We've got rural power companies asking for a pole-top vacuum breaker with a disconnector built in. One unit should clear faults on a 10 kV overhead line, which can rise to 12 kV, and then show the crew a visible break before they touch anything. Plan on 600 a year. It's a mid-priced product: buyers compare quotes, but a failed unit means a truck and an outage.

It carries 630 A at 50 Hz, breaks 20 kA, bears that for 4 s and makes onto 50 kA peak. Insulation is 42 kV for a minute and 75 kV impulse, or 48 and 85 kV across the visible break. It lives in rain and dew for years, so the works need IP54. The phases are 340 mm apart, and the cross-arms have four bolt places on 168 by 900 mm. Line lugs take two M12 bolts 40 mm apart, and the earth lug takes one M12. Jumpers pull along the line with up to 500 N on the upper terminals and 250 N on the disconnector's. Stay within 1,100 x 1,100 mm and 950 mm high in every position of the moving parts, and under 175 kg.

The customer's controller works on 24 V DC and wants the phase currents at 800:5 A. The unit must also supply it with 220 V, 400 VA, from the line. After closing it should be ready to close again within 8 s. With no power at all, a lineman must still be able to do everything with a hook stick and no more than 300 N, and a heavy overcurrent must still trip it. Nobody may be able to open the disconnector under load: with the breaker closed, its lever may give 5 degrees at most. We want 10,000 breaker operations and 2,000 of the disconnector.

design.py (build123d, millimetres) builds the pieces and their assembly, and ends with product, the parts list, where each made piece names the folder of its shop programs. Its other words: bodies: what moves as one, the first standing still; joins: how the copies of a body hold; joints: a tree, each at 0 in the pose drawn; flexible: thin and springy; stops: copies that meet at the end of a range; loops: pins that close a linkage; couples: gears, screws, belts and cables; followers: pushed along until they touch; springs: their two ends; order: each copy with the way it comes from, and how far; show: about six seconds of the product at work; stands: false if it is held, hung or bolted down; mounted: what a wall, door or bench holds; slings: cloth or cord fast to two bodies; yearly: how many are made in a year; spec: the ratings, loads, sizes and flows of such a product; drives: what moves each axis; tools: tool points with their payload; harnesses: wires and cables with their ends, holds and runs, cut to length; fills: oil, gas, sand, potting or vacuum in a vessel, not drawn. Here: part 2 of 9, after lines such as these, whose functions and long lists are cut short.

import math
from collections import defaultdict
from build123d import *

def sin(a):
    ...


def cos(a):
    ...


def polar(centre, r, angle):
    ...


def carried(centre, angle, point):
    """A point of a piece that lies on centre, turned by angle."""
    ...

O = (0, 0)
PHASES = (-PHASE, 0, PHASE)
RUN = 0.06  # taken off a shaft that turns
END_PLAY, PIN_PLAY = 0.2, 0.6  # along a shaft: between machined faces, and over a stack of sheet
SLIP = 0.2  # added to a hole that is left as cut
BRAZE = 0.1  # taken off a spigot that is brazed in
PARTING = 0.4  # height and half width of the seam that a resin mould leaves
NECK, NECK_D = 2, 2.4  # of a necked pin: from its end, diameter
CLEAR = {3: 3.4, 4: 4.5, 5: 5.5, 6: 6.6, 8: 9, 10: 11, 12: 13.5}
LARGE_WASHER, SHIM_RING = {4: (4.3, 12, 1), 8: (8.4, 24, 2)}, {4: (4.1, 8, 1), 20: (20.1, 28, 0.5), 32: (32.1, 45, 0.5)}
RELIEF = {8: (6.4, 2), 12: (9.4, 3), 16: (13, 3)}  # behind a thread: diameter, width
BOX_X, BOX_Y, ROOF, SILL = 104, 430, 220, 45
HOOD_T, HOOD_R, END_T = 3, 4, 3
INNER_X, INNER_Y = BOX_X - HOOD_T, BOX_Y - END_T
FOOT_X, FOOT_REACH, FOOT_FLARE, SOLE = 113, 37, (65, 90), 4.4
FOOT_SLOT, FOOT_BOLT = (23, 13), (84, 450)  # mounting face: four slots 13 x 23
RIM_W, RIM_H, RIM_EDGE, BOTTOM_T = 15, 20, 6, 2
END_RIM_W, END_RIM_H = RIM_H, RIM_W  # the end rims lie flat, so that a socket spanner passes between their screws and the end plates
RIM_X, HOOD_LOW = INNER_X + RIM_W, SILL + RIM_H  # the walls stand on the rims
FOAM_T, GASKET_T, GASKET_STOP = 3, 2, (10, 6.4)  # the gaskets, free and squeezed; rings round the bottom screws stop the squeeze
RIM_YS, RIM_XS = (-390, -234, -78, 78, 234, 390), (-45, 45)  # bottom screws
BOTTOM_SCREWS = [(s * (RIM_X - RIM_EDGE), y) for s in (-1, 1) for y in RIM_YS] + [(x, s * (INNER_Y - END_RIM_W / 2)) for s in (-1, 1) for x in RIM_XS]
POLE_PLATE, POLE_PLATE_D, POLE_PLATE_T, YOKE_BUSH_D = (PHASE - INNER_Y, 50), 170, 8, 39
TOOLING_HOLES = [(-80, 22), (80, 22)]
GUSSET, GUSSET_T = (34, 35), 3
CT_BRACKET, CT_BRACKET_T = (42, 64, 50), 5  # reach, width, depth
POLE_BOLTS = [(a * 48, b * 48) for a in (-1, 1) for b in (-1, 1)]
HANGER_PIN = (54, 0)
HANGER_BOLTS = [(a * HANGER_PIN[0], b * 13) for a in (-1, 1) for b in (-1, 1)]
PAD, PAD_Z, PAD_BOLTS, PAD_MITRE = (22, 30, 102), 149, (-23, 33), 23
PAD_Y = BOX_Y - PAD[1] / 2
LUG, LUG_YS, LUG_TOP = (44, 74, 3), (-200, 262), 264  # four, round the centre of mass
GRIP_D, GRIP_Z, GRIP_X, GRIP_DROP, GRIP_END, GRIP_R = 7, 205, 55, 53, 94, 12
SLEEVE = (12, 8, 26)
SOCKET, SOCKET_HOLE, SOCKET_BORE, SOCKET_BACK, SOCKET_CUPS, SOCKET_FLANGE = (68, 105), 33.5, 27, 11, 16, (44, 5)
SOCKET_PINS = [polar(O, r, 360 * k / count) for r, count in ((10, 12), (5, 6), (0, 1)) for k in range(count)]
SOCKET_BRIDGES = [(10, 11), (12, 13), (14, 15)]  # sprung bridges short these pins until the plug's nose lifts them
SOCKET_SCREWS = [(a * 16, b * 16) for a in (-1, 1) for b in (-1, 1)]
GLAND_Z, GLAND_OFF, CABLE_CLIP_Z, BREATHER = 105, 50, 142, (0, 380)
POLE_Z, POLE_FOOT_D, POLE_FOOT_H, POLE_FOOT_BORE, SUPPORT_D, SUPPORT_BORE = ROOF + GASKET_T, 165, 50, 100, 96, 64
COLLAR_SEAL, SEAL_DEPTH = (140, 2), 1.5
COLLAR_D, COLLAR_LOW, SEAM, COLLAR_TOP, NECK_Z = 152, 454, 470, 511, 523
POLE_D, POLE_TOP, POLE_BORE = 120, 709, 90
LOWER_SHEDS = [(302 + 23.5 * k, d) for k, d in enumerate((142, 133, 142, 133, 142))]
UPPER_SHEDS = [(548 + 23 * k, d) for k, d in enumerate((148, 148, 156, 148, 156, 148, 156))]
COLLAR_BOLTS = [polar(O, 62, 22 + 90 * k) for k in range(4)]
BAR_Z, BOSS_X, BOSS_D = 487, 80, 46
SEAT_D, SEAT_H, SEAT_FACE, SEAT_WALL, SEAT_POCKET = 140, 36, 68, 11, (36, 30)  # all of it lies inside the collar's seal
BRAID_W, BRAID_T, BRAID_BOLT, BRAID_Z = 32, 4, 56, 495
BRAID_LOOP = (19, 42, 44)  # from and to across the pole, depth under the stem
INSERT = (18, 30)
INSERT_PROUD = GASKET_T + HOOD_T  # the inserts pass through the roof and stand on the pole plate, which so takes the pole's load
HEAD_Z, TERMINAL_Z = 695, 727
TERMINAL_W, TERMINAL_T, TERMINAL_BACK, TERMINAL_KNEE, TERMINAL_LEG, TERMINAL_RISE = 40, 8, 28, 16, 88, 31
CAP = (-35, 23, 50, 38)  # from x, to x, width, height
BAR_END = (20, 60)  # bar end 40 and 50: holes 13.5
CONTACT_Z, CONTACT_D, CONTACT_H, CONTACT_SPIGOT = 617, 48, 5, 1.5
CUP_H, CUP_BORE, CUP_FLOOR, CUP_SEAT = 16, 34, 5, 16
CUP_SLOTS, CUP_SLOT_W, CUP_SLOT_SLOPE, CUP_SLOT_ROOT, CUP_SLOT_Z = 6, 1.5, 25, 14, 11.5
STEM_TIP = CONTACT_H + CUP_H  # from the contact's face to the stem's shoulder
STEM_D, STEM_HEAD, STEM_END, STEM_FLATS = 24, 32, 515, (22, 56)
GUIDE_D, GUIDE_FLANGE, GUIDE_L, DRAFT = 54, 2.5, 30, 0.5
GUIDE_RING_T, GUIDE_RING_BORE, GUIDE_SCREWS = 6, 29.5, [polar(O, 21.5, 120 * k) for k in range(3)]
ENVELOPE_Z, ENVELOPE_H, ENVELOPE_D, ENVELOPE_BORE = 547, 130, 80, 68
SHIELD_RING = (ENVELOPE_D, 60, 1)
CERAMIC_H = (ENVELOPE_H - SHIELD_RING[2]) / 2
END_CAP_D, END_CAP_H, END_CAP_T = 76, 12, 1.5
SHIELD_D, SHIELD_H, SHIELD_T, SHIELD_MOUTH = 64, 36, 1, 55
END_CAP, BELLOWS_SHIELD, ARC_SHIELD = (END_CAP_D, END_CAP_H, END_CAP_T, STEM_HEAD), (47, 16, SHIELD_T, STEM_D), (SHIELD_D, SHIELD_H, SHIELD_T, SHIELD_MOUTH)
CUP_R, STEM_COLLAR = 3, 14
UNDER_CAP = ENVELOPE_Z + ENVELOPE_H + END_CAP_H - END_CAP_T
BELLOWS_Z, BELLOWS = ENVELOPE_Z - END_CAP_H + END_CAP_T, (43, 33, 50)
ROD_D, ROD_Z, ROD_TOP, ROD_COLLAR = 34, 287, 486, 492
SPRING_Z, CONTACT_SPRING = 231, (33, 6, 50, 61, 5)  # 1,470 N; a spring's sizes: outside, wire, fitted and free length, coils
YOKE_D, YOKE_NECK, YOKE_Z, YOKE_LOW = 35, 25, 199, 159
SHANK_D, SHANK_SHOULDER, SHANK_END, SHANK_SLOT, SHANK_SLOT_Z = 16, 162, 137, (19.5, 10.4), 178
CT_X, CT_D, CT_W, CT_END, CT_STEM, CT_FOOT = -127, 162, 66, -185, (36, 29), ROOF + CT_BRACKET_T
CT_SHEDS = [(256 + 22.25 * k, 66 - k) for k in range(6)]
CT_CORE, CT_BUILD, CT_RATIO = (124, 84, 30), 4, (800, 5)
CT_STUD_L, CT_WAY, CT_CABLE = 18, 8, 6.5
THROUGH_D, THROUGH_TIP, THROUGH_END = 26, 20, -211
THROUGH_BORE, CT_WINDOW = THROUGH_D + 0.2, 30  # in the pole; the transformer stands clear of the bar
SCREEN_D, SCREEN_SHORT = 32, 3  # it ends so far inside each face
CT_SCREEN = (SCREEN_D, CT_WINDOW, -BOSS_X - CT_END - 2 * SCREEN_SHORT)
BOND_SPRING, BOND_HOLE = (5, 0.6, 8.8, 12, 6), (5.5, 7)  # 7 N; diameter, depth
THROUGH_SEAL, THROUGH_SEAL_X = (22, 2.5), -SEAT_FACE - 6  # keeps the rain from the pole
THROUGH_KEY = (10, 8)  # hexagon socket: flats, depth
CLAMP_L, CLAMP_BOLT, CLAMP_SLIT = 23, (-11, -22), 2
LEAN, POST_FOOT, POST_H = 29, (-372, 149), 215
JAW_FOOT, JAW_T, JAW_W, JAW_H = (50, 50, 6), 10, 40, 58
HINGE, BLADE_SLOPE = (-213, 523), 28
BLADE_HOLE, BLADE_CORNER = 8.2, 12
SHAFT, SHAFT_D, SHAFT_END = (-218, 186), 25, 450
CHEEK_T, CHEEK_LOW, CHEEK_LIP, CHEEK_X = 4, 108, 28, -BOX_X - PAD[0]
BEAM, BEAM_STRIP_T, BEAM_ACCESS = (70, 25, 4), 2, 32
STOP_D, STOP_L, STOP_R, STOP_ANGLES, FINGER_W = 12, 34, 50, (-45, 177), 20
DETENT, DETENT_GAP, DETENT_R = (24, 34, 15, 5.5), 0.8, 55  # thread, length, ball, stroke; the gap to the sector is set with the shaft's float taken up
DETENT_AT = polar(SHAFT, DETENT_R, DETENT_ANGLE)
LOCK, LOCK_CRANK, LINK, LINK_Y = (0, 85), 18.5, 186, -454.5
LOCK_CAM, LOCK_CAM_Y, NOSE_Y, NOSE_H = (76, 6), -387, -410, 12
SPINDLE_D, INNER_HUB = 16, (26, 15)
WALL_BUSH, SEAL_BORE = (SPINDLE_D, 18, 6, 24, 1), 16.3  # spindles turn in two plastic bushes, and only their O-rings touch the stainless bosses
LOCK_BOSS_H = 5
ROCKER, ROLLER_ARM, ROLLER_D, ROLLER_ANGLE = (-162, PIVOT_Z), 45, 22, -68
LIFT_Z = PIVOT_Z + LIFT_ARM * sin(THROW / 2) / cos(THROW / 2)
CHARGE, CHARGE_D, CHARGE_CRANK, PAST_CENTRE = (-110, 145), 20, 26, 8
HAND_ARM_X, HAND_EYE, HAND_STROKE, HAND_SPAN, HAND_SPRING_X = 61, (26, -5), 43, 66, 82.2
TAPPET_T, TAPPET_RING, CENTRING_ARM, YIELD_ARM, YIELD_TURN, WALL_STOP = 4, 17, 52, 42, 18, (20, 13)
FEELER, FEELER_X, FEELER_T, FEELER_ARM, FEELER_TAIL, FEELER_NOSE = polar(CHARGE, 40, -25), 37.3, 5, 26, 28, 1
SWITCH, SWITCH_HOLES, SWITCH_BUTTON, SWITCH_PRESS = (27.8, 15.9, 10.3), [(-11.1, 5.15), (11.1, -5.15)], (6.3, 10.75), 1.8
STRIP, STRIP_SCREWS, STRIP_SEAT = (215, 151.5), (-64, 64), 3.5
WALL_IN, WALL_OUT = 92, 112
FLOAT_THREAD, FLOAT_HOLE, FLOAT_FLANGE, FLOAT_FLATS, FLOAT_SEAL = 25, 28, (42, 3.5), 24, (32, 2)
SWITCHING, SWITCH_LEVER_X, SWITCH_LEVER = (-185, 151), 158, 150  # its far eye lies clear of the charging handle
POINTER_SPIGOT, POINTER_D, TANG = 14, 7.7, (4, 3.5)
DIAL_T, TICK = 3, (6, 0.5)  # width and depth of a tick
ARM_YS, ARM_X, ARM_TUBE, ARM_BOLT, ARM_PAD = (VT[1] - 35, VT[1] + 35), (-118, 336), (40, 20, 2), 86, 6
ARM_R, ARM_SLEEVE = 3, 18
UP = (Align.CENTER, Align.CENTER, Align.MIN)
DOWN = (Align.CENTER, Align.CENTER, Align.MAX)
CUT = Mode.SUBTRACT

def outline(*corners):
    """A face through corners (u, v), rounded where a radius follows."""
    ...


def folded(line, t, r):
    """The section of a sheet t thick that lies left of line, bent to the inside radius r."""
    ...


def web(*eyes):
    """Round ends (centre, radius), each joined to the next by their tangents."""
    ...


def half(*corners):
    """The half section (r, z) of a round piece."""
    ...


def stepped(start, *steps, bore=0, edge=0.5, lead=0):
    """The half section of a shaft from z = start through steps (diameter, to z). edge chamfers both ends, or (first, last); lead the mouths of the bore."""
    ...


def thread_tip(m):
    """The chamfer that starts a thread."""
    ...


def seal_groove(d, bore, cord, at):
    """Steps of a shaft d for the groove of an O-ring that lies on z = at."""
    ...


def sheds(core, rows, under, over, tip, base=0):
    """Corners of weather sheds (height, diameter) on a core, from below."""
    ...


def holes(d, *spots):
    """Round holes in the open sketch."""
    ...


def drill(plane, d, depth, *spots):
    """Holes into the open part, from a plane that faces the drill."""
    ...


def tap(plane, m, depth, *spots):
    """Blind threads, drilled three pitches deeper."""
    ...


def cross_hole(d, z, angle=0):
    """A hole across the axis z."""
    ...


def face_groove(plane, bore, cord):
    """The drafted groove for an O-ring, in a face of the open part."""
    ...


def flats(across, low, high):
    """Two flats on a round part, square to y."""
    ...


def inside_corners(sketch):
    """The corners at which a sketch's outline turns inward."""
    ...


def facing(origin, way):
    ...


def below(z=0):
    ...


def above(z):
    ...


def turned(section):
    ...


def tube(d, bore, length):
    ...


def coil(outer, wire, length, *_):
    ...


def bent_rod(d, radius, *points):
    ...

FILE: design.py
def make_socket_gasket():
    with BuildPart() as gasket:
        with BuildSketch():
            RectangleRounded(SOCKET_FLANGE[0], SOCKET_FLANGE[0], 4)
            holes(SOCKET_HOLE, O)
            holes(SHIM_RING[4][1] + SLIP, *SOCKET_SCREWS)  # for the rings that stop its squeeze
        extrude(amount=1.2)
    return gasket.part


def make_socket_insert():
    with BuildPart() as insert:
        with BuildSketch(above(-SOCKET_BACK)):
            Circle(SOCKET_BORE / 2)
            holes(2.5, *SOCKET_PINS)
        extrude(amount=SOCKET_BACK + 8)
    return insert.part


def make_socket_pins():
    pin = turned(stepped(-SOCKET_CUPS, (2.5, 8), (1.5, 16), edge=0.3))
    with BuildPart() as pins:
        with Locations(*SOCKET_PINS):
            add(pin)
        for pair in SOCKET_BRIDGES:
            extrude(above(8) * web(*[(SOCKET_PINS[k - 1], 1.2) for k in pair]), 0.6)
    return pins.part


def make_socket_cap():
    with BuildPart() as cap:
        revolve(half((16.5, 8), (19.5, 8), (19.5, 25, 2), (0, 25), (0, 23), (13, 23), (13, 20), (16.5, 20)), Axis.Z)
        with PolarLocations(20, 18), Locations((0, 0, 8)):
            Cylinder(1.5, 12, align=UP, mode=CUT)
    return cap.part


# ---------------------------------------------------------------- units as sold
PLANETARY_GEAR_MOTOR_D = 42  # gearbox diameter
PLANETARY_GEAR_MOTOR_MOTOR = 41.8  # motor diameter
PLANETARY_GEAR_MOTOR_GEAR = 50  # gearbox length, longer with each stage
PLANETARY_GEAR_MOTOR_CAN = 67  # motor length behind it
PLANETARY_GEAR_MOTOR_SHAFT = 8  # shaft diameter
PLANETARY_GEAR_MOTOR_FLAT = 7  # shaft thickness at the flat
PLANETARY_GEAR_MOTOR_CUT = 16  # length of the flat
PLANETARY_GEAR_MOTOR_E = 22  # shaft length from the front face
PLANETARY_GEAR_MOTOR_BOSS = 25  # centring boss diameter
PLANETARY_GEAR_MOTOR_BH = 2.5  # centring boss height
PLANETARY_GEAR_MOTOR_PCD = 32  # bolt circle
PLANETARY_GEAR_MOTOR_N = 4  # tapped holes
PLANETARY_GEAR_MOTOR_MS = 4  # thread of the holes
PLANETARY_GEAR_MOTOR_DEEP = 8  # depth of the holes


def make_planetary_gear_motor_gearbox():
    with BuildPart() as box:
        with Locations((0, 0, -PLANETARY_GEAR_MOTOR_GEAR / 2)):
            Cylinder(PLANETARY_GEAR_MOTOR_D / 2, PLANETARY_GEAR_MOTOR_GEAR)
        chamfer(box.edges(), 0.4)
        with BuildSketch(Plane.XY.offset(-PLANETARY_GEAR_MOTOR_DEEP - 1), Plane.XY.offset(2 - PLANETARY_GEAR_MOTOR_GEAR)):
            Circle(PLANETARY_GEAR_MOTOR_D / 2)
            Circle(PLANETARY_GEAR_MOTOR_D / 2 - 0.4, mode=Mode.SUBTRACT)
        extrude(amount=0.5, mode=Mode.SUBTRACT)  # joints of front cover, ring gear and motor flange
        with Locations((0, 0, PLANETARY_GEAR_MOTOR_BH / 2)):
            Cylinder(PLANETARY_GEAR_MOTOR_BOSS / 2, PLANETARY_GEAR_MOTOR_BH)
        with PolarLocations(PLANETARY_GEAR_MOTOR_PCD / 2, PLANETARY_GEAR_MOTOR_N):
            Cylinder(PLANETARY_GEAR_MOTOR_MS / 2, 2 * PLANETARY_GEAR_MOTOR_DEEP, mode=Mode.SUBTRACT)
        Cylinder(PLANETARY_GEAR_MOTOR_SHAFT / 2 + 0.1, 2 * PLANETARY_GEAR_MOTOR_DEEP, mode=Mode.SUBTRACT)
    return box.part


def make_planetary_gear_motor_motor():
    end = -PLANETARY_GEAR_MOTOR_GEAR - PLANETARY_GEAR_MOTOR_CAN
    with BuildPart() as motor:
        with Locations((0, 0, end + PLANETARY_GEAR_MOTOR_CAN / 2)):
            Cylinder(PLANETARY_GEAR_MOTOR_MOTOR / 2, PLANETARY_GEAR_MOTOR_CAN)
        fillet(motor.edges().group_by(Axis.Z)[0], PLANETARY_GEAR_MOTOR_MOTOR * 0.03)
        with Locations((0, 0, end + PLANETARY_GEAR_MOTOR_CAN * 0.45)):
            Cylinder(PLANETARY_GEAR_MOTOR_MOTOR / 2 + 0.08, PLANETARY_GEAR_MOTOR_CAN * 0.6)  # flux ring rolled round the can
        with Locations((0, 0, end - 1)):
            Cylinder(PLANETARY_GEAR_MOTOR_MOTOR * 0.16, 2)  # rear bearing
        with Locations((PLANETARY_GEAR_MOTOR_MOTOR * 0.33, 0, end - 2.5), (-PLANETARY_GEAR_MOTOR_MOTOR * 0.33, 0, end - 2.5)):
            Box(0.5, PLANETARY_GEAR_MOTOR_MOTOR * 0.09, 7)  # terminals
    return motor.part


def make_planetary_gear_motor_shaft():
    with BuildPart() as shaft:
        with Locations((0, 0, (PLANETARY_GEAR_MOTOR_E - PLANETARY_GEAR_MOTOR_DEEP) / 2)):
            Cylinder(PLANETARY_GEAR_MOTOR_SHAFT / 2, PLANETARY_GEAR_MOTOR_E + PLANETARY_GEAR_MOTOR_DEEP)
        chamfer(shaft.edges().group_by(Axis.Z)[-1], 0.4)
        with Locations((PLANETARY_GEAR_MOTOR_FLAT, 0, PLANETARY_GEAR_MOTOR_E - PLANETARY_GEAR_MOTOR_CUT / 2)):
            Box(PLANETARY_GEAR_MOTOR_SHAFT, PLANETARY_GEAR_MOTOR_SHAFT, PLANETARY_GEAR_MOTOR_CUT, mode=Mode.SUBTRACT)  # the flat
    return shaft.part


MICROSWITCH_L, MICROSWITCH_H, MICROSWITCH_T = SWITCH  # body
MICROSWITCH_PLUNGER, MICROSWITCH_FREE = SWITCH_BUTTON  # plunger's top, free, from the body's middle
MICROSWITCH_HOLE = 3.1  # mounting holes
MICROSWITCH_TAB = 4.8  # width of the push-on terminals
MICROSWITCH_TAB_T = 0.5  # terminals' thickness
MICROSWITCH_TAB_L = 8  # terminals' length


def make_microswitch_body():
    mid = MICROSWITCH_T / 2
    with BuildPart() as body:
        with Locations((0, 0, mid)):
            Box(MICROSWITCH_L, MICROSWITCH_H, MICROSWITCH_T)
        fillet(body.edges().filter_by(Axis.Z), 1)
        with Locations(*[(*p, mid) for p in SWITCH_HOLES]):
            Cylinder(MICROSWITCH_HOLE / 2, MICROSWITCH_T, mode=Mode.SUBTRACT)
        with Locations((0, 0, MICROSWITCH_T)):
            Box(14, 8, 0.5, mode=Mode.SUBTRACT)  # the sunk field for the ratings
        with Locations(Location((MICROSWITCH_PLUNGER, MICROSWITCH_H / 2, mid), (90, 0, 0))):
            Cylinder(1.7, 12, mode=Mode.SUBTRACT)
        with Locations((-9, -MICROSWITCH_H / 2 - MICROSWITCH_TAB_L / 2 + 0.5, mid)):
            Box(MICROSWITCH_TAB_T, MICROSWITCH_TAB_L + 1, MICROSWITCH_TAB)  # common
        with Locations(*[(MICROSWITCH_L / 2 + MICROSWITCH_TAB_L / 2 - 0.5, y, mid) for y in (4.5, -1.5)]):
            Box(MICROSWITCH_TAB_L + 1, MICROSWITCH_TAB_T, MICROSWITCH_TAB)  # normally closed, normally open
        with Locations(Location((-9, -MICROSWITCH_H / 2 - MICROSWITCH_TAB_L + 3, mid), (0, 90, 0))):
            Cylinder(0.8, 3, mode=Mode.SUBTRACT)
        with Locations(Location((MICROSWITCH_L / 2 + MICROSWITCH_TAB_L - 3, 1.5, mid), (90, 0, 0))):
            Cylinder(0.8, 9, mode=Mode.SUBTRACT)
    return body.part


def make_microswitch_plunger():
    with BuildPart() as plunger:
        with Locations(Location((MICROSWITCH_PLUNGER, MICROSWITCH_FREE, MICROSWITCH_T / 2), (90, 0, 0))):
            Cylinder(1.6, 6, align=(Align.CENTER, Align.CENTER, Align.MIN))
        fillet(plunger.edges().group_by(Axis.Y)[-1], 1)
    return plunger.part


TERMINAL_STRIP_POLES = 12  # poles
TERMINAL_STRIP_PITCH = 10  # pitch
TERMINAL_STRIP_L = 136  # length over the fixing flanges
TERMINAL_STRIP_W = 28  # width, along the wires
TERMINAL_STRIP_H = 15  # height
TERMINAL_STRIP_HOLE = 3.2  # fixing hole
TERMINAL_STRIP_CLAMP = (9, 24, 5.4)  # a pole's metal, with its four cage springs
TERMINAL_STRIP_BORE = 3.5  # wire hole
TERMINAL_STRIP_AXIS = 5  # height of the wires
TERMINAL_STRIP_ENTRIES = {"a": -2.2, "b": 2.2}  # two wires enter each side of a pole
TERMINAL_STRIP_BUTTON = (3.6, 7, 5)


def wire_entries(d):
    with Locations(*[Pos(x, 0) * Rot(90, 0, 0) for x in TERMINAL_STRIP_ENTRIES.values()]):
        Cylinder(d / 2, TERMINAL_STRIP_W, mode=CUT)


def make_terminal_strip_housing():
    with BuildPart() as housing:
        with BuildSketch():
            RectangleRounded(TERMINAL_STRIP_L, 10, 2)
            holes(TERMINAL_STRIP_HOLE, *[(x, 0) for x in STRIP_SCREWS])
        extrude(amount=STRIP_SEAT)
        Box(TERMINAL_STRIP_PITCH * TERMINAL_STRIP_POLES + 1, TERMINAL_STRIP_W, TERMINAL_STRIP_H, align=UP)
        with GridLocations(TERMINAL_STRIP_PITCH, 1, TERMINAL_STRIP_POLES, 1), Locations((0, 0, TERMINAL_STRIP_AXIS)):
            Box(*TERMINAL_STRIP_CLAMP, mode=CUT)
            wire_entries(TERMINAL_STRIP_BORE + 0.5)
        add(make_terminal_strip_buttons(), mode=CUT)
    return housing.part


def make_terminal_strip_clamps():
    with BuildPart() as clamps:
        with GridLocations(TERMINAL_STRIP_PITCH, 1, TERMINAL_STRIP_POLES, 1), Locations((0, 0, TERMINAL_STRIP_AXIS)):
            Box(*TERMINAL_STRIP_CLAMP)
            wire_entries(TERMINAL_STRIP_BORE)
    return clamps.part


def make_terminal_strip_buttons():  # a finger opens a clamp: no tool is needed in the box, and nothing is ever retightened
    with BuildPart() as buttons:
        with GridLocations(TERMINAL_STRIP_PITCH, TERMINAL_STRIP_W - 12, TERMINAL_STRIP_POLES, 2), Locations(*[(x, 0, TERMINAL_STRIP_H) for x in TERMINAL_STRIP_ENTRIES.values()]):
            w, length, h = TERMINAL_STRIP_BUTTON
            Box(w, length, h)
            with Locations((0, 0, -h / 2)):
                Box(w, length + 2, 1, align=DOWN)
    return buttons.part


EXTERNAL_CIRCLIP_T = 1.2  # ring thickness
EXTERNAL_CIRCLIP_LUG = 4  # height of the lugs, across the ring
EXTERNAL_CIRCLIP_B = 2.6  # ring's width opposite the gap
EXTERNAL_CIRCLIP_HOLE = 2  # plier holes
EXTERNAL_CIRCLIP_WIDE = 4  # width of a lug, along the ring
EXTERNAL_CIRCLIP_GROOVE = 19  # groove diameter
EXTERNAL_CIRCLIP_GAP = 3.6  # gap between the lugs, fitted


def make_external_circlip_ring():
    inner = EXTERNAL_CIRCLIP_GROOVE / 2  # it sits on the groove's floor
    across = EXTERNAL_CIRCLIP_GAP / 2 + EXTERNAL_CIRCLIP_WIDE / 2  # from the middle to a plier hole
    with BuildPart() as ring:
        with BuildSketch() as flat:
            with Locations((0, 0.2 * EXTERNAL_CIRCLIP_B)):
                Circle(inner + 0.8 * EXTERNAL_CIRCLIP_B)  # off centre: the ring thins towards its lugs
            with Locations((-across, -0.6 * inner), (across, -0.6 * inner)):
                Rectangle(EXTERNAL_CIRCLIP_WIDE, inner + EXTERNAL_CIRCLIP_LUG, align=(Align.CENTER, Align.MAX))
            Circle(inner + EXTERNAL_CIRCLIP_LUG, mode=Mode.INTERSECT)
            Circle(inner, mode=Mode.SUBTRACT)
            Rectangle(EXTERNAL_CIRCLIP_GAP, inner + 2 * EXTERNAL_CIRCLIP_LUG, align=(Align.CENTER, Align.MAX), mode=Mode.SUBTRACT)
            fillet(flat.vertices(), 0.15 * EXTERNAL_CIRCLIP_B)
            down = math.sqrt((inner + EXTERNAL_CIRCLIP_LUG - EXTERNAL_CIRCLIP_HOLE) ** 2 - across**2)
            with Locations((-across, -down), (across, -down)):
                Circle(EXTERNAL_CIRCLIP_HOLE / 2, mode=Mode.SUBTRACT)  # for the pliers
        extrude(amount=EXTERNAL_CIRCLIP_T)
    return ring.part


# ---------------------------------------------------------------- box
def make_hood():
    with BuildPart() as hood:
        extrude(Plane.XZ * folded([(BOX_X, HOOD_LOW), (BOX_X, ROOF), (-BOX_X, ROOF), (-BOX_X, HOOD_LOW)], HOOD_T, HOOD_R), INNER_Y, both=True)
        drill(above(ROOF), 50, HOOD_T, *[(0, y) for y in PHASES])
        drill(above(ROOF), INSERT[0] + 2, HOOD_T, *[(u, y + v) for y in PHASES for u, v in POLE_BOLTS])
        drill(Plane.YZ.offset(BOX_X), 24.2, HOOD_T, SWITCHING)
        drill(Plane.YZ.offset(BOX_X), FLOAT_HOLE, HOOD_T, CHARGE)
        drill(Plane.YZ.offset(BOX_X), POINTER_SPIGOT + SLIP, HOOD_T, ROCKER, FEELER)
        drill(Plane.YZ.offset(-INNER_X), 12.3, HOOD_T, *[(y + GLAND_OFF, GLAND_Z) for y in PHASES])  # gland hole M12
    return hood.part


def end_plate(far):
    """Its outer face lies on y = 0, and its foot points to -y."""
    with BuildPart() as plate:
        with BuildSketch(Plane.XZ):
            flank = [(FOOT_X, SOLE + 10), (FOOT_X, FOOT_FLARE[0]), (BOX_X, FOOT_FLARE[1]), (BOX_X, ROOF, HOOD_R + HOOD_T)]
            add(outline(*flank, *[(-c[0], *c[1:]) for c in flank[::-1]]))
            if far:
                holes(SOCKET_HOLE, (-SOCKET[0], SOCKET[1]))
                holes(CLEAR[4], *[(u - SOCKET[0], v + SOCKET[1]) for u, v in SOCKET_SCREWS])
            else:
                holes(30.2, LOCK)
        extrude(amount=-END_T)
        extrude(Plane.YZ * folded([(-FOOT_REACH, SOLE), (END_T, SOLE), (END_T, SOLE + 10)], END_T, 4), FOOT_X, both=True)
        with BuildSketch(above(SOLE)), Locations(*[(s * FOOT_BOLT[0], BOX_Y - FOOT_BOLT[1]) for s in (-1, 1)]):
            SlotOverall(*FOOT_SLOT)
        extrude(amount=END_T, mode=CUT)
    return plate.part


def make_near_end_plate():
    return end_plate(False)


def make_far_end_plate():
    return end_plate(True)


def make_side_rim():
    with BuildPart() as rim:
        Box(RIM_W, 2 * INNER_Y, RIM_H, align=UP)
        tap(below(), 6, 12, *[(RIM_W / 2 - RIM_EDGE, y) for y in RIM_YS])
    return rim.part


def make_end_rim():
    with BuildPart() as rim:
        Box(2 * INNER_X, END_RIM_W, END_RIM_H, align=UP)
        tap(below(), 6, 9, *[(x, 0) for x in RIM_XS])
    return rim.part


def make_gasket():
    with BuildPart() as gasket:
        with BuildSketch():
            RectangleRounded(2 * RIM_X, 2 * INNER_Y, 2)
            RectangleRounded(2 * INNER_X - 4, 2 * (INNER_Y - END_RIM_W) - 4, 4, mode=CUT)
            for x, y in BOTTOM_SCREWS:
                out = (x + math.copysign(RIM_W, x), y) if y in RIM_YS else (x, y + math.copysign(RIM_W, y))
                add(web(*[(p, (GASKET_STOP[0] + SLIP) / 2) for p in ((x, y), out)]), mode=CUT)
        extrude(amount=FOAM_T)
    return gasket.part


def make_bottom_plate():
    with BuildPart() as plate:
        with BuildSketch():
            RectangleRounded(2 * RIM_X, 2 * INNER_Y - 1, 2)
            holes(CLEAR[6], *BOTTOM_SCREWS)
            holes(12.3, BREATHER)  # gland hole M12
        extrude(amount=BOTTOM_T)
    return plate.part


def make_pole_plate():  # backs the whole foot of a pole; the outer two are welded to the end plates as well
    w, (back, fore) = INNER_X - HOOD_R, POLE_PLATE
    with BuildPart() as plate:
        with BuildSketch() as face:
            add(outline((-w, back, 5), (w, back, 5), (w, fore, 5), (-w, fore, 5)))
            Circle(POLE_PLATE_D / 2)
            fillet(inside_corners(face), 10)
            holes(YOKE_BUSH_D, O)
            holes(CLEAR[10], *POLE_BOLTS)
            holes(6, *HANGER_BOLTS)
            holes(5, HANGER_PIN)
            holes(CLEAR[6], *TOOLING_HOLES)
        extrude(amount=POLE_PLATE_T)
    return plate.part


def make_gusset():  # ties the roof to a wall
    reach, drop = GUSSET
    with BuildPart() as gusset:
        extrude(outline((0, -6), (0, -drop), (5, -drop), (reach, -5), (reach, 0), (6, 0)), GUSSET_T / 2, both=True)
    return gusset.part


def make_frame_pad():
    with BuildPart() as pad:
        Box(*PAD)
        split(bisect_by=Plane(Pos(PAD[0] / 2, 0, -PAD[2] / 2) * Rot(0, PAD_MITRE, 0)))
        drill(Plane.YZ.offset(PAD[0] / 2), 10, PAD[0], *[(0, z) for z in PAD_BOLTS])
    return pad.part


def make_arm_pad():
    return turned(stepped(0, (24, ARM_PAD), (ARM_SLEEVE, ARM_PAD + ARM_TUBE[1] - ARM_TUBE[2]), (12, ARM_PAD + ARM_TUBE[1] + 17), edge=(0.5, thread_tip(12))))


def make_lifting_lug():
    w, h, t = LUG
    with BuildPart() as lug:
        with BuildSketch():
            add(outline((-w / 2, -h), (w / 2, -h), (w / 2, 0, 20), (-w / 2, 0, 20)))
            holes(22, (0, -w / 2))
        extrude(amount=t)
    return lug.part


def make_ct_bracket():  # its webs stand on the wall, its tongue lies on the roof
    (reach, width, depth), t = CT_BRACKET, CT_BRACKET_T
    w = width / 2
    with BuildPart() as bracket:
        extrude(Plane.YZ * folded([(w, -depth), (w, 0), (-w, 0), (-w, -depth)], t, t), reach, dir=(-1, 0, 0))
        extrude(Plane.XZ * outline((-reach, -30), (-reach, -depth), (-16, -depth)), w, both=True, mode=CUT)
        extrude(outline((0, 2 * t - w), (18, 2 * t - w, 3), (18, w - 2 * t, 3), (0, w - 2 * t)), -t)
        with BuildSketch(), Locations((CT_X + BOX_X - 15, 0)):
            SlotCenterToCenter(30, 17)
        extrude(amount=-t, mode=CUT)
    return bracket.part


def bushed_boss(start, *steps, edge=0.5):
    """A boss in the wall, with a seat for a bush at each end."""
    _, seat, depth, _, _ = WALL_BUSH
    with BuildPart() as boss:
        revolve(stepped(start, *steps, bore=SEAL_BORE, edge=edge), Axis.Z)
        for end in (below(start), above(steps[-1][1])):
            with Locations(end):
                add(turned(half(O, (seat / 2 + 0.5, 0), (seat / 2, -0.5), (seat / 2, 0.5 - depth), (SEAL_BORE / 2, -1 - depth), (0, -1 - depth))), mode=CUT)
    return boss.part


BOSS_IN, BOSS_COLLAR = WALL_IN + WALL_BUSH[4] - BOX_X, (28, WALL_OUT - WALL_BUSH[4] - BOX_X)


def make_handle_boss():
    return bushed_boss(BOSS_IN, (24, 0), BOSS_COLLAR)


def charging_boss_blank():
    return bushed_boss(BOSS_IN, (FLOAT_THREAD, 0), FLOAT_FLANGE, BOSS_COLLAR, edge=(thread_tip(FLOAT_THREAD), 0.5))


def make_charging_boss():
    bore, cord = FLOAT_SEAL
    with BuildPart() as boss:
        add(charging_boss_blank())
        add(tube(bore + 2.5 * cord, bore - 0.5 * cord, SEAL_DEPTH), mode=CUT)
        flats(FLOAT_FLATS, FLOAT_FLANGE[1], BOSS_COLLAR[1])
    return boss.part


LOCK_BOSS_Y = LOCK_CAM_Y - LOCK_CAM[1] - INNER_HUB[1] - END_PLAY - WALL_BUSH[4]


def make_pointer_boss():
    return turned(stepped(WALL_IN - BOX_X, (POINTER_SPIGOT, 0), (18, WALL_OUT - BOX_X - DIAL_T), (POINTER_SPIGOT, WALL_OUT - BOX_X), bore=8, lead=0.5))


def make_interlock_boss():
    return bushed_boss(-BOX_Y - LOCK_BOSS_Y, (30, 0), (55, LOCK_BOSS_H))


def make_wall_stop():
    return turned(stepped(0, WALL_STOP))


def make_spring_stud():
    return turned(stepped(HAND_SPRING_X - NECK, (4, HAND_SPRING_X - 0.8), (NECK_D, HAND_SPRING_X + 0.8), (8, INNER_X), edge=0.4))


def make_earth_stud():
    return turned(stepped(0, (26, 3), (12, 23), edge=(0.5, thread_tip(12))))  # stud M12


GRIP_LEG = [(GRIP_END, 0, 0), (GRIP_X, 0, 0), (GRIP_X, 0, -GRIP_DROP)]
GRIP_ROD = (GRIP_D, GRIP_R, *GRIP_LEG, *[(-x, y, z) for x, y, z in GRIP_LEG[::-1]])


def make_carrying_handle():
    return bent_rod(*GRIP_ROD)


def make_handle_sleeve():
    return tube(*SLEEVE)


# ---------------------------------------------------------------- pole
def insert_section():
    d, h = INSERT
    return stepped(0, (d, 12), (d - 3, 17), (d, h), edge=0)


def make_insert():
    with BuildPart() as insert:
        revolve(insert_section(), Axis.Z)
        tap(below(), 10, 18)
    return insert.part


def make_pole_gasket():
    with BuildPart() as gasket:
        with BuildSketch():
            Circle(POLE_FOOT_D / 2 - 0.5)
            holes(POLE_FOOT_BORE, O)
            holes(INSERT[0] + 0.5, *POLE_BOLTS)
        extrude(amount=FOAM_T)
    return gasket.part


def boss_outline(part):
    """The boss toward the transformer: what lies above (MIN) or below (MAX) the seam."""
    with BuildSketch() as face:
        with Locations((0, BAR_Z - SEAM)):
            Circle(BOSS_D / 2)
        Rectangle(2 * BOSS_D, BOSS_D, align=(Align.CENTER, part), mode=Mode.INTERSECT)
    return face.sketch


def parting_seams(*corners):
    """The mould's seams in front of the open part and behind it, along corners (r, z) of its wall."""
    (first, low), (last, high) = corners[0], corners[-1]
    bead = outline((first - 3, low), *[(c[0] + PARTING, *c[1:]) for c in corners], (last - 3, high), *[(c[0] - 3, c[1]) for c in corners[-2:0:-1]])
    for plane in (Plane.YZ, Plane.YZ.rotated((0, 0, 180))):
        extrude(plane * bead, PARTING, both=True)


def make_lower_housing():
    top, flange = SEAM - POLE_Z, COLLAR_LOW - POLE_Z
    with BuildPart() as housing:
        revolve(half((POLE_FOOT_BORE / 2, 0), (POLE_FOOT_D / 2, 0), (POLE_FOOT_D / 2 - 1, POLE_FOOT_H, 13), (SUPPORT_D / 2, POLE_FOOT_H + 2, 5),
                     *sheds(SUPPORT_D, LOWER_SHEDS, 2.5, 4.5, 3, POLE_Z), (SUPPORT_D / 2, flange, 3), (COLLAR_D / 2, flange, 1.5), (COLLAR_D / 2, top - 0.6), (COLLAR_D / 2 - 0.6, top),
                     (POLE_BORE / 2 + 3, top), (POLE_BORE / 2 - 3, top - 6, 4), (SUPPORT_BORE / 2, top - 6, 2), (SUPPORT_BORE / 2 + 3, 35, 10)), Axis.Z)
        rib = [(SUPPORT_D / 2 - 3, flange - 22), (SUPPORT_D / 2 + 2, flange - 22), (COLLAR_D / 2 - 4, flange + 1), (SUPPORT_D / 2 - 3, flange + 1)]
        for s in (-1, 1):
            extrude(Plane.YZ * outline(*[(s * r, z) for r, z in rib]), 6, both=True)
        extrude(Pos(-BOSS_X, 0, top) * (Plane.YZ * boss_outline(Align.MAX)), 15)
        parting_seams((COLLAR_D / 2, flange + 2), (COLLAR_D / 2, top - 1))
        parting_seams((SUPPORT_D / 2, POLE_FOOT_H + 1), (SUPPORT_D / 2, flange - 21))
        parting_seams((POLE_FOOT_D / 2, 1), (POLE_FOOT_D / 2 - 0.75, POLE_FOOT_H - 12))
        face_groove(above(top), *COLLAR_SEAL)
        drill(above(top), CLEAR[8], top - flange, *COLLAR_BOLTS)
        with Locations(*[(*p, -INSERT_PROUD) for p in POLE_BOLTS]):
            add(turned(insert_section()), mode=CUT)
    return housing.part


def seat_outline():
    with BuildSketch() as face:
        Circle(SEAT_D / 2)
        with Locations((-SEAT_FACE, 0)):
            Rectangle(SEAT_D, SEAT_D, align=(Align.MAX, Align.CENTER), mode=CUT)
    return face.sketch


def bolt_pocket():
    """Room for the head of the through bar's bolt, and for a ring spanner on it."""
    with BuildSketch() as face, Locations((SEAT_WALL - SEAT_FACE, 0)):
        RectangleRounded(SEAT_POCKET[0], SEAT_POCKET[0], 6.5, align=(Align.MIN, Align.CENTER))
    return face.sketch


def braid_pocket():
    with BuildSketch() as face:
        RectangleRounded(BRAID_W + 2, 2 * BRAID_BOLT + 22, 8.5)
    return face.sketch


def make_ring_seat():
    with BuildPart() as seat:
        extrude(seat_outline(), SEAT_H)
        Hole(POLE_BORE / 2 + 2)
        extrude(braid_pocket(), BRAID_Z - SEAM, mode=CUT)
        extrude(bolt_pocket(), SEAT_POCKET[1], mode=CUT)
        tap(below(), 8, 20, *[(x, -y) for x, y in COLLAR_BOLTS])
        drill(above(SEAT_H), 8, SEAT_H, (0, -BRAID_BOLT), (0, BRAID_BOLT))
        drill(facing((-SEAT_FACE, 0, BAR_Z - SEAM), (-1, 0, 0)), CLEAR[10], SEAT_WALL)
    return seat.part


def top_seat_section(bore):
    return stepped(0, (50, 6), (34, TERMINAL_Z - HEAD_Z), bore=bore, edge=0)


def make_top_seat():
    return turned(top_seat_section(CLEAR[12]))


def bar_way():
    """The bore in which the through bar's O-ring seals; it lies wholly above the seam."""
    r = THROUGH_BORE / 2
    return facing((0, 0, BAR_Z - SEAM), (-1, 0, 0)) * turned(half((0, SEAT_FACE), (r, SEAT_FACE), (r, BOSS_X - 2), (r + 0.7, BOSS_X), (0, BOSS_X)))


def make_upper_housing():
    top, head = POLE_TOP - SEAM, HEAD_Z - SEAM
    with BuildPart() as housing:
        revolve(half((POLE_BORE / 2 + 2, 0), (COLLAR_D / 2 - 0.6, 0), (COLLAR_D / 2, 0.6), (COLLAR_D / 2, COLLAR_TOP - SEAM, 3), (POLE_D / 2, NECK_Z - SEAM, 3),
                     *sheds(POLE_D, UPPER_SHEDS, 2.5, 4, 3, SEAM), (POLE_D / 2, top, 11), (0, top), (0, head), (POLE_BORE / 2, head), (POLE_BORE / 2 + 2, SEAT_H)), Axis.Z)
        extrude(Plane.YZ.offset(-BOSS_X) * boss_outline(Align.MIN), 15)
        parting_seams((COLLAR_D / 2, 1), (COLLAR_D / 2, COLLAR_TOP - SEAM, 3), (POLE_D / 2, NECK_Z - SEAM, 3), (POLE_D / 2, top - 6.5, 10), (POLE_D / 2 - 3.5, top - 3))
        extrude(seat_outline(), SEAT_H, mode=CUT)
        add(bar_way(), mode=CUT)
        with Locations((0, 0, head)):
            add(turned(top_seat_section(0)), mode=CUT)
    return housing.part


def make_cushion():
    high = HEAD_Z - ENVELOPE_Z
    draft = 2 * high / (HEAD_Z - SEAM - SEAT_H)
    return turned(half((ENVELOPE_D / 2, 0), (POLE_BORE / 2 + draft, 0), (POLE_BORE / 2, high), (26, high), (26, ENVELOPE_H + END_CAP_H), (ENVELOPE_D / 2, ENVELOPE_H + END_CAP_H)))


def make_envelope():  # one half; both its ends are ground and metallised
    return tube(ENVELOPE_D, ENVELOPE_BORE, CERAMIC_H)


def make_shield_ring():  # it expands like the ceramics between which it is brazed, and carries the arc shield 2 clear of them
    return tube(*SHIELD_RING)


def cup(d, height, t, hole):
    return turned(Plane.XZ * folded([(hole / 2, 0), (d / 2, 0), (d / 2, height)], t, CUP_R))


def make_end_cap():
    return cup(*END_CAP)


def make_bellows_shield():
    return cup(*BELLOWS_SHIELD)


def make_arc_shield():  # one half; its mouth is turned in, so that no metal vapour reaches the ceramic
    return cup(*ARC_SHIELD)


def make_bellows():
    return tube(*BELLOWS)


def make_contact():  # its slots break the eddy currents that would weaken the cup's field
    r, spigot, back = CONTACT_D / 2, (CUP_BORE - BRAZE) / 2, CONTACT_H + CONTACT_SPIGOT
    with BuildPart() as contact:
        revolve(half((0, 1), (7, 1), (8, 0), (r, 0, 2), (r, CONTACT_H), (spigot, CONTACT_H), (spigot, back), (0, back)), Axis.Z)
        with BuildSketch(), PolarLocations(r, CUP_SLOTS, 180 / CUP_SLOTS):
            SlotCenterToCenter(r, 2)
        extrude(amount=back, mode=CUT)
    return contact.part


def contact_cup_section():
    return half((CUP_SEAT / 2, 0), (CONTACT_D / 2, 0, 2), (CONTACT_D / 2, CUP_H), (CUP_BORE / 2, CUP_H), (CUP_BORE / 2, CUP_FLOOR), (CUP_SEAT / 2, CUP_FLOOR))


def make_contact_cup():  # slanted slots lead the current round its wall; the axial field keeps the arc diffuse
    with BuildPart() as contact_cup:
        revolve(contact_cup_section(), Axis.Z)
        with PolarLocations(CUP_SLOT_ROOT, CUP_SLOTS), Locations(Pos(0, 0, CUP_SLOT_Z) * Rot(CUP_SLOT_SLOPE, 0, 0)):
            Box(CONTACT_D, 2 * CONTACT_D, CUP_SLOT_W, align=(Align.MIN, Align.CENTER, Align.CENTER), mode=CUT)
    return contact_cup.part


CONTACT_SUPPORT, SUPPORT_VENT = (25, 18, CUP_H - CUP_FLOOR - CONTACT_SPIGOT), 3


def make_contact_support():  # bears the contact force, which would close the cup's slots; it is pumped out through the cross hole
    with BuildPart() as support:
        add(tube(*CONTACT_SUPPORT))
        cross_hole(SUPPORT_VENT, CONTACT_SUPPORT[2] / 2, 90)
    return support.part

def make_fixed_stem():
    top, cap = HEAD_Z - CONTACT_Z - STEM_TIP, UNDER_CAP - CONTACT_Z - STEM_TIP
    with BuildPart() as stem:
        revolve(stepped(0.5 - CUP_FLOOR, (CUP_SEAT - BRAZE, 0), (STEM_D - BRAZE, cap - STEM_COLLAR), (36, cap), (STEM_HEAD - BRAZE, top)), Axis.Z)
        tap(above(top), 12, 38)
    return stem.part


def make_moving_stem():
    collar, top = BELLOWS_Z + BELLOWS[2] + SHIELD_T - STEM_END, CONTACT_Z - STEM_TIP - STEM_END
    with BuildPart() as stem:
        revolve(stepped(0, (STEM_D - BRAZE, collar), (33, collar + 4), (STEM_D, top), (CUP_SEAT - BRAZE, top + CUP_FLOOR - 0.5)), Axis.Z)
        tap(below(), 12, 22)
        flats(STEM_FLATS[0] - 0.1, 0, STEM_FLATS[1])
    return stem.part


def make_guide_ring():  # brazed into the lower end cap, outside the vacuum; it takes the guide's screws
    with BuildPart() as ring:
        revolve(stepped(0, (GUIDE_D, GUIDE_RING_T), (STEM_HEAD - BRAZE, GUIDE_RING_T + END_CAP_T), bore=GUIDE_RING_BORE, edge=(0.5, 0)), Axis.Z)
        chamfer(ring.edges().group_by(Axis.Z)[0].sort_by(SortBy.RADIUS)[0], 1)
        drill(below(), 4, GUIDE_RING_T, *GUIDE_SCREWS)
    return ring.part


def stem_outline(d):
    """The section of the moving stem at its flats, grown to the diameter d."""
    with BuildSketch() as face:
        Circle(d / 2)
        Rectangle(2 * d, d - STEM_D + STEM_FLATS[0], mode=Mode.INTERSECT)
        fillet(face.vertices(), 2)
    return face.sketch


GUIDE_MOUTH = STEM_D + 0.1 + 2 * (GUIDE_FLANGE + GUIDE_L) * sin(DRAFT)


def make_stem_guide():  # the flats in its bore keep the bellows from being twisted
    with BuildPart() as guide:
        with BuildSketch(above(-GUIDE_FLANGE)):
            Circle(GUIDE_D / 2)
            holes(CLEAR[4], *GUIDE_SCREWS)
        extrude(amount=GUIDE_FLANGE, taper=2 * DRAFT)
        extrude(stem_outline(GUIDE_RING_BORE - 0.3), GUIDE_L, taper=DRAFT)
        extrude(above(-GUIDE_FLANGE) * stem_outline(GUIDE_MOUTH), GUIDE_FLANGE + GUIDE_L, taper=DRAFT, mode=CUT)
        sole, seat, tip = guide.faces().filter_by(Plane.XY).sort_by(Axis.Z)
        fillet([e for face in (sole, seat) for e in face.inner_wires().sort_by(SortBy.LENGTH)[-1].edges()] + seat.outer_wire().edges() + tip.outer_wire().edges(), 1)
    return guide.part


def make_braid():  # each leg hangs in a U, which rolls down by half the stroke
    (inner, outer, depth), drop, t, end = BRAID_LOOP, STEM_END - BRAID_Z, BRAID_T, BRAID_BOLT + 10
    r = (outer - inner) / 2 - 0.1
    upper = [(inner + t, 0, 2 * t), (inner + t, t - depth, r - t), (outer - t, t - depth, r - t), (outer - t, -drop, 2 * t), (end, -drop)]
    lower = [(end, -drop - t), (outer, -drop - t, t), (outer, -depth, r), (inner, -depth, r), (inner, -t, t)]
    with BuildPart() as braid:
        extrude(Plane.YZ * outline(*upper, *lower, *[(-c[0], *c[1:]) for c in (upper + lower)[::-1]]), BRAID_W / 2, both=True)
        fillet([e for e in braid.edges().filter_by(Axis.Z) if abs(e.center().Y) > BRAID_BOLT], 6)
        drill(Plane.XY, 12.5, t)
        drill(above(-drop), CLEAR[8], t, (0, -BRAID_BOLT), (0, BRAID_BOLT))
    return braid.part


ANCHOR, ANCHOR_EDGE = ((14, 12), (20, 26)), 2  # the part of a fitting that is cast into the rod


def make_insulating_rod():
    top = ROD_TOP - ROD_Z
    (neck, a), (knob, b) = ANCHOR
    end = [(0, b), (knob / 2 - ANCHOR_EDGE, b), (knob / 2, b - ANCHOR_EDGE), (knob / 2, a), (neck / 2, a), (neck / 2, 0), (ROD_D / 2, 0)]
    return turned(half(*end, (ROD_D / 2, 36, 4), (13, 44, 4), *sheds(26, [(57.5 + 28 * k, 46) for k in range(4)], 4, 4, 4), (13, top - 44, 4), (ROD_D / 2, top - 36, 4), *[(r, top - z) for r, z in end[::-1]]))


def make_rod_stud():
    (neck, a), (knob, b) = ANCHOR
    collar = ROD_COLLAR - ROD_TOP
    return turned(stepped(-b, (knob, -a), (neck, 2), (28, collar), (RELIEF[12][0], collar + RELIEF[12][1]), (12, STEM_END - ROD_TOP + 18), edge=(ANCHOR_EDGE, thread_tip(12))))


def make_rod_shank():
    (neck, a), (knob, b) = ANCHOR
    with BuildPart() as shank:
        revolve(stepped(SHANK_END - ROD_Z, (10, SHANK_SHOULDER - ROD_Z), (SHANK_D - RUN, SPRING_Z + CONTACT_SPRING[2] - ROD_Z), (34, 0), (neck, a), (knob, b), edge=(thread_tip(10), ANCHOR_EDGE)), Axis.Z)
        with BuildSketch(Plane.YZ), Locations((0, SHANK_SLOT_Z - ROD_Z)):
            SlotOverall(*SHANK_SLOT, rotation=90)  # the yoke's pin passes freely
        extrude(amount=SHANK_D, both=True, mode=CUT)
    return shank.part


def yoke_section():
    return stepped(YOKE_LOW - LIFT_Z, (YOKE_NECK, YOKE_Z - LIFT_Z), (YOKE_D - 0.1, SPRING_Z - LIFT_Z), bore=SHANK_D, edge=1, lead=0.3)


def make_yoke():
    with BuildPart() as yoke:
        revolve(yoke_section(), Axis.Z)
        cross_hole(10, 0)
    return yoke.part


def terminal_section():
    bend = (TERMINAL_KNEE, 0)
    return Plane.XZ * folded([(-TERMINAL_BACK, 0), bend, polar(bend, TERMINAL_LEG, TERMINAL_RISE)], TERMINAL_T, TERMINAL_T)


def make_upper_terminal():
    with BuildPart() as terminal:
        extrude(terminal_section(), TERMINAL_W / 2, both=True)
        face = Plane((TERMINAL_KNEE, 0, 0), x_dir=(cos(TERMINAL_RISE), 0, sin(TERMINAL_RISE)), z_dir=(-sin(TERMINAL_RISE), 0, cos(TERMINAL_RISE)))
        drill(face.offset(TERMINAL_T), CLEAR[12], TERMINAL_T, *[(TERMINAL_LEG - s, 0) for s in BAR_END])  # bar end 40
        drill(above(TERMINAL_T), CLEAR[12], TERMINAL_T)
    return terminal.part


def make_phase_cap():
    x0, x1, w, h = CAP
    with BuildPart() as cap:
        with Locations(((x0 + x1) / 2, 0)):
            Box(x1 - x0, w, h, align=UP)
        fillet(cap.edges().filter_by(Axis.Z) + cap.edges().group_by(Axis.Z)[-1], 2)
        revolve(half((0, h), (14.5, h), (13.5, h + 7, 5), (0, h + 8)), Axis.Z)
        with Locations(((x0 + x1) / 2, 0)):
            Box(x1 - x0 - 5, w - 5, h - 2.5, align=UP, mode=CUT)
        Cylinder(10.5, h + 4.5, align=UP, mode=CUT)
        with Locations((x1, 0)):
            Box(6, TERMINAL_W, h - 5, align=UP, mode=CUT)
        with Locations(*[(-7, s * (TERMINAL_W / 2 + 0.5), TERMINAL_Z - POLE_TOP) for s in (-1, 1)]):
            Box(36, 5, 3, align=DOWN)  # lips that catch under the terminal
    return cap.part


# ---------------------------------------------------------------- current transformer
def make_ct_core():
    d, bore, w = CT_CORE
    return turned(stepped(-w / 2, (d, w / 2), bore=bore, edge=0))


def ct_winding_section():
    outer, inner, w = CT_CORE[0] / 2 + CT_BUILD, CT_CORE[1] / 2 - CT_BUILD, CT_CORE[2] / 2 + CT_BUILD
    return half((inner, -w, CT_BUILD), (outer, -w, CT_BUILD), (outer, w, CT_BUILD), (inner, w, CT_BUILD))


def make_ct_winding():
    with BuildPart() as winding:
        revolve(ct_winding_section(), Axis.Z)
        add(make_ct_core(), mode=CUT)
        drill(Plane.YZ.offset(CT_CORE[0] / 2 + CT_BUILD), 3, CT_BUILD + 1)  # the first and last turn part here
    return winding.part


def ct_stud_section(bore):
    return stepped(-CT_STUD_L, (16, -RELIEF[16][1]), (RELIEF[16][0], 0), (24, 6), (18, 12), (24, 18), bore=bore, edge=(thread_tip(16), 0))


def make_ct_stud():
    return turned(ct_stud_section(CT_WAY))


def make_ct_screen():  # its edges are rounded where they lie in the resin
    d, bore, length = CT_SCREEN
    return turned(half((bore / 2, 0), (d / 2, 0, 0.8), (d / 2, length, 0.8), (bore / 2, length)))


SCREEN_PLACE = Pos(CT_END + SCREEN_SHORT - CT_X, 0, 0) * Rot(0, 90, 0)


def make_ct_body():
    """The ring's axis is x, and the stem hangs along -z."""
    w, left, right, foot = CT_W / 2, CT_END - CT_X, -BOSS_X - CT_X, CT_FOOT - BAR_Z
    (root, neck), bore = CT_STEM, CT_WINDOW / 2
    seam = [(CT_D / 2, -2 * PARTING), (CT_D / 2 + PARTING, 0), (CT_D / 2, 2 * PARTING)]
    with BuildPart() as body:
        ring = [(bore, left, 1.5), (29, left, 2), *sheds(58, [(left + 10, 142)], 5, 3, 3), (29, -w, 3), (CT_D / 2 - 1, -w, 4), *seam, (CT_D / 2 - 1, w, 4),
                (33, w, 2), *sheds(66, [(w + 7.5, 88)], 2.5, 2.5, 3), (33, right, 1), (bore, right)]
        revolve(outline(*[(c[1], c[0], *c[2:]) for c in ring]), Axis.X)
        ribs = [c for k, row in enumerate(CT_SHEDS, 1) for c in sheds(root - k, [row], 2.5, 3.5, 2.5, BAR_Z)]
        revolve(half((0, foot), (root / 2, foot), *ribs, (neck / 2, -92, 16), (w - 3, -77, 6), (w - 3, -70), (0, -70)), Axis.Z)
        with Locations(Rot(0, 90, 0)):
            add(turned(ct_winding_section()), mode=CUT)
        with Locations((0, 0, foot)):
            add(turned(ct_stud_section(0)), mode=CUT)
        add(SCREEN_PLACE * make_ct_screen(), mode=CUT)
        drill(below(foot), CT_CABLE, -foot - CT_CORE[0] / 2)  # the secondary lead is cast in
    return body.part


def through_bar_blank():
    with BuildPart() as bar:
        revolve(stepped(0, *seal_groove(THROUGH_D, *THROUGH_SEAL, -SEAT_FACE - THROUGH_SEAL_X), (THROUGH_D, -SEAT_FACE - CT_END), (THROUGH_TIP - 0.04, -SEAT_FACE - THROUGH_END), edge=(0.3, 1)), Axis.Z)
        tap(below(), 10, 24)
    return bar.part


def make_through_bar():  # a steel bolt and a conical washer draw it onto the ring seat with 25 kN, while a key holds its tip
    tip, (key, depth) = above(-SEAT_FACE - THROUGH_END), THROUGH_KEY
    with BuildPart() as bar:
        add(through_bar_blank())
        drill(tip, key + 0.2, depth + 3)
        with BuildSketch(tip):
            RegularPolygon(key / 2, 6, major_radius=False)
        extrude(amount=-depth, mode=CUT)
        drill(facing((0, THROUGH_D / 2, -SEAT_FACE - CT_X), (0, 1, 0)), *BOND_HOLE)
    return bar.part


def make_bond_spring():
    return coil(*BOND_SPRING)


HINGE_EYE, HINGE_EAR = (HINGE[0] - CT_END, HINGE[1] - BAR_Z), 17


def hinge_block_front():
    """The clamp and the tongue, seen along the through-bar."""
    flank = [(10, -32), (10, -9.5, 6.5), (17, -4, 3), (17, 5.5, 3), (JAW_T / 2, 12, 6.5), (JAW_T / 2, HINGE_EYE[1] + HINGE_EAR)]
    return Plane.YZ * outline(*flank, *[(-c[0], *c[1:]) for c in flank[::-1]])


def hinge_block_side():
    (x, z), ear = HINGE_EYE, HINGE_EAR
    return Plane.XZ * outline((-CLAMP_L, -32), (0, -32), (0, 17), (x + ear + 2, z + ear, 14), (x - ear, z + ear, 14), (x - ear, z - 14, 10), (-CLAMP_L, 21, 6.5))


def make_hinge_block():
    """Its origin lies on the through-bar's axis, in the face toward the transformer."""
    with BuildPart() as block:
        extrude(hinge_block_front(), HINGE_EYE[0] - HINGE_EAR)
        extrude(hinge_block_side(), 20, both=True, mode=Mode.INTERSECT)
        drill(Plane.YZ, THROUGH_TIP, CLAMP_L)
        with Locations((-CLAMP_L / 2, 0, 0)):
            Box(CLAMP_L, CLAMP_SLIT, 32, align=DOWN, mode=CUT)
        drill(Plane.XZ.offset(20), CLEAR[8], 40, CLAMP_BOLT)
        drill(Plane.XZ.offset(20), BLADE_HOLE, 40, HINGE_EYE)
    return block.part


# ---------------------------------------------------------------- disconnector
def cheek(stop_angle, detent=False):
    """The near cheek: its outer face lies on y = 0, and its flanges point to +y."""
    nose = carried(POST_FOOT, LEAN, (-BEAM[0] / 2, CHEEK_T))
    slope = (ROOF - nose[1]) / sin(LEAN)
    brow = polar(nose, slope, LEAN)
    chin = polar(nose, (nose[1] - CHEEK_LOW) / cos(LEAN), LEAN - 90)
    bend, relief = 2 * CHEEK_T, 3
    flanges = [((CHEEK_X, CHEEK_LOW), 90, PAD_Z + PAD[2] / 2 - CHEEK_LOW, PAD[1] + CHEEK_T),
               ((CHEEK_X - bend, ROOF), 180, CHEEK_X - bend - brow[0] - relief, CHEEK_LIP),
               (polar(brow, -relief, LEAN), 180 + LEAN, slope - relief, CHEEK_LIP)]
    with BuildPart() as plate:
        with BuildSketch(Plane.XZ):
            add(outline(chin, (CHEEK_X - bend, CHEEK_LOW), (CHEEK_X - bend, ROOF - bend), polar(brow, bend / cos(LEAN / 2), LEAN / 2 - 90), polar(nose, bend, LEAN - 90)))
            holes(36.2, SHAFT)
            holes(STOP_D + SLIP, polar(SHAFT, STOP_R, stop_angle))
            if detent:
                holes(DETENT[0] + 1, DETENT_AT)
        extrude(amount=-CHEEK_T)
        for start, way, length, lip in flanges:
            across = Plane((start[0], 0, start[1]), x_dir=(0, 1, 0), z_dir=(cos(way), 0, sin(way)))
            extrude(across * folded([(0, bend + 1), O, (lip, 0)], CHEEK_T, CHEEK_T), length)
        drill(Plane.YZ.offset(CHEEK_X), CLEAR[10], CHEEK_T, *[(BOX_Y + CHEEK_T - PAD_Y, PAD_Z + z) for z in PAD_BOLTS])
    return plate.part


def make_near_cheek():
    return cheek(STOP_ANGLES[0])


def make_far_cheek():
    return mirror(cheek(STOP_ANGLES[1], detent=True), Plane.XZ)
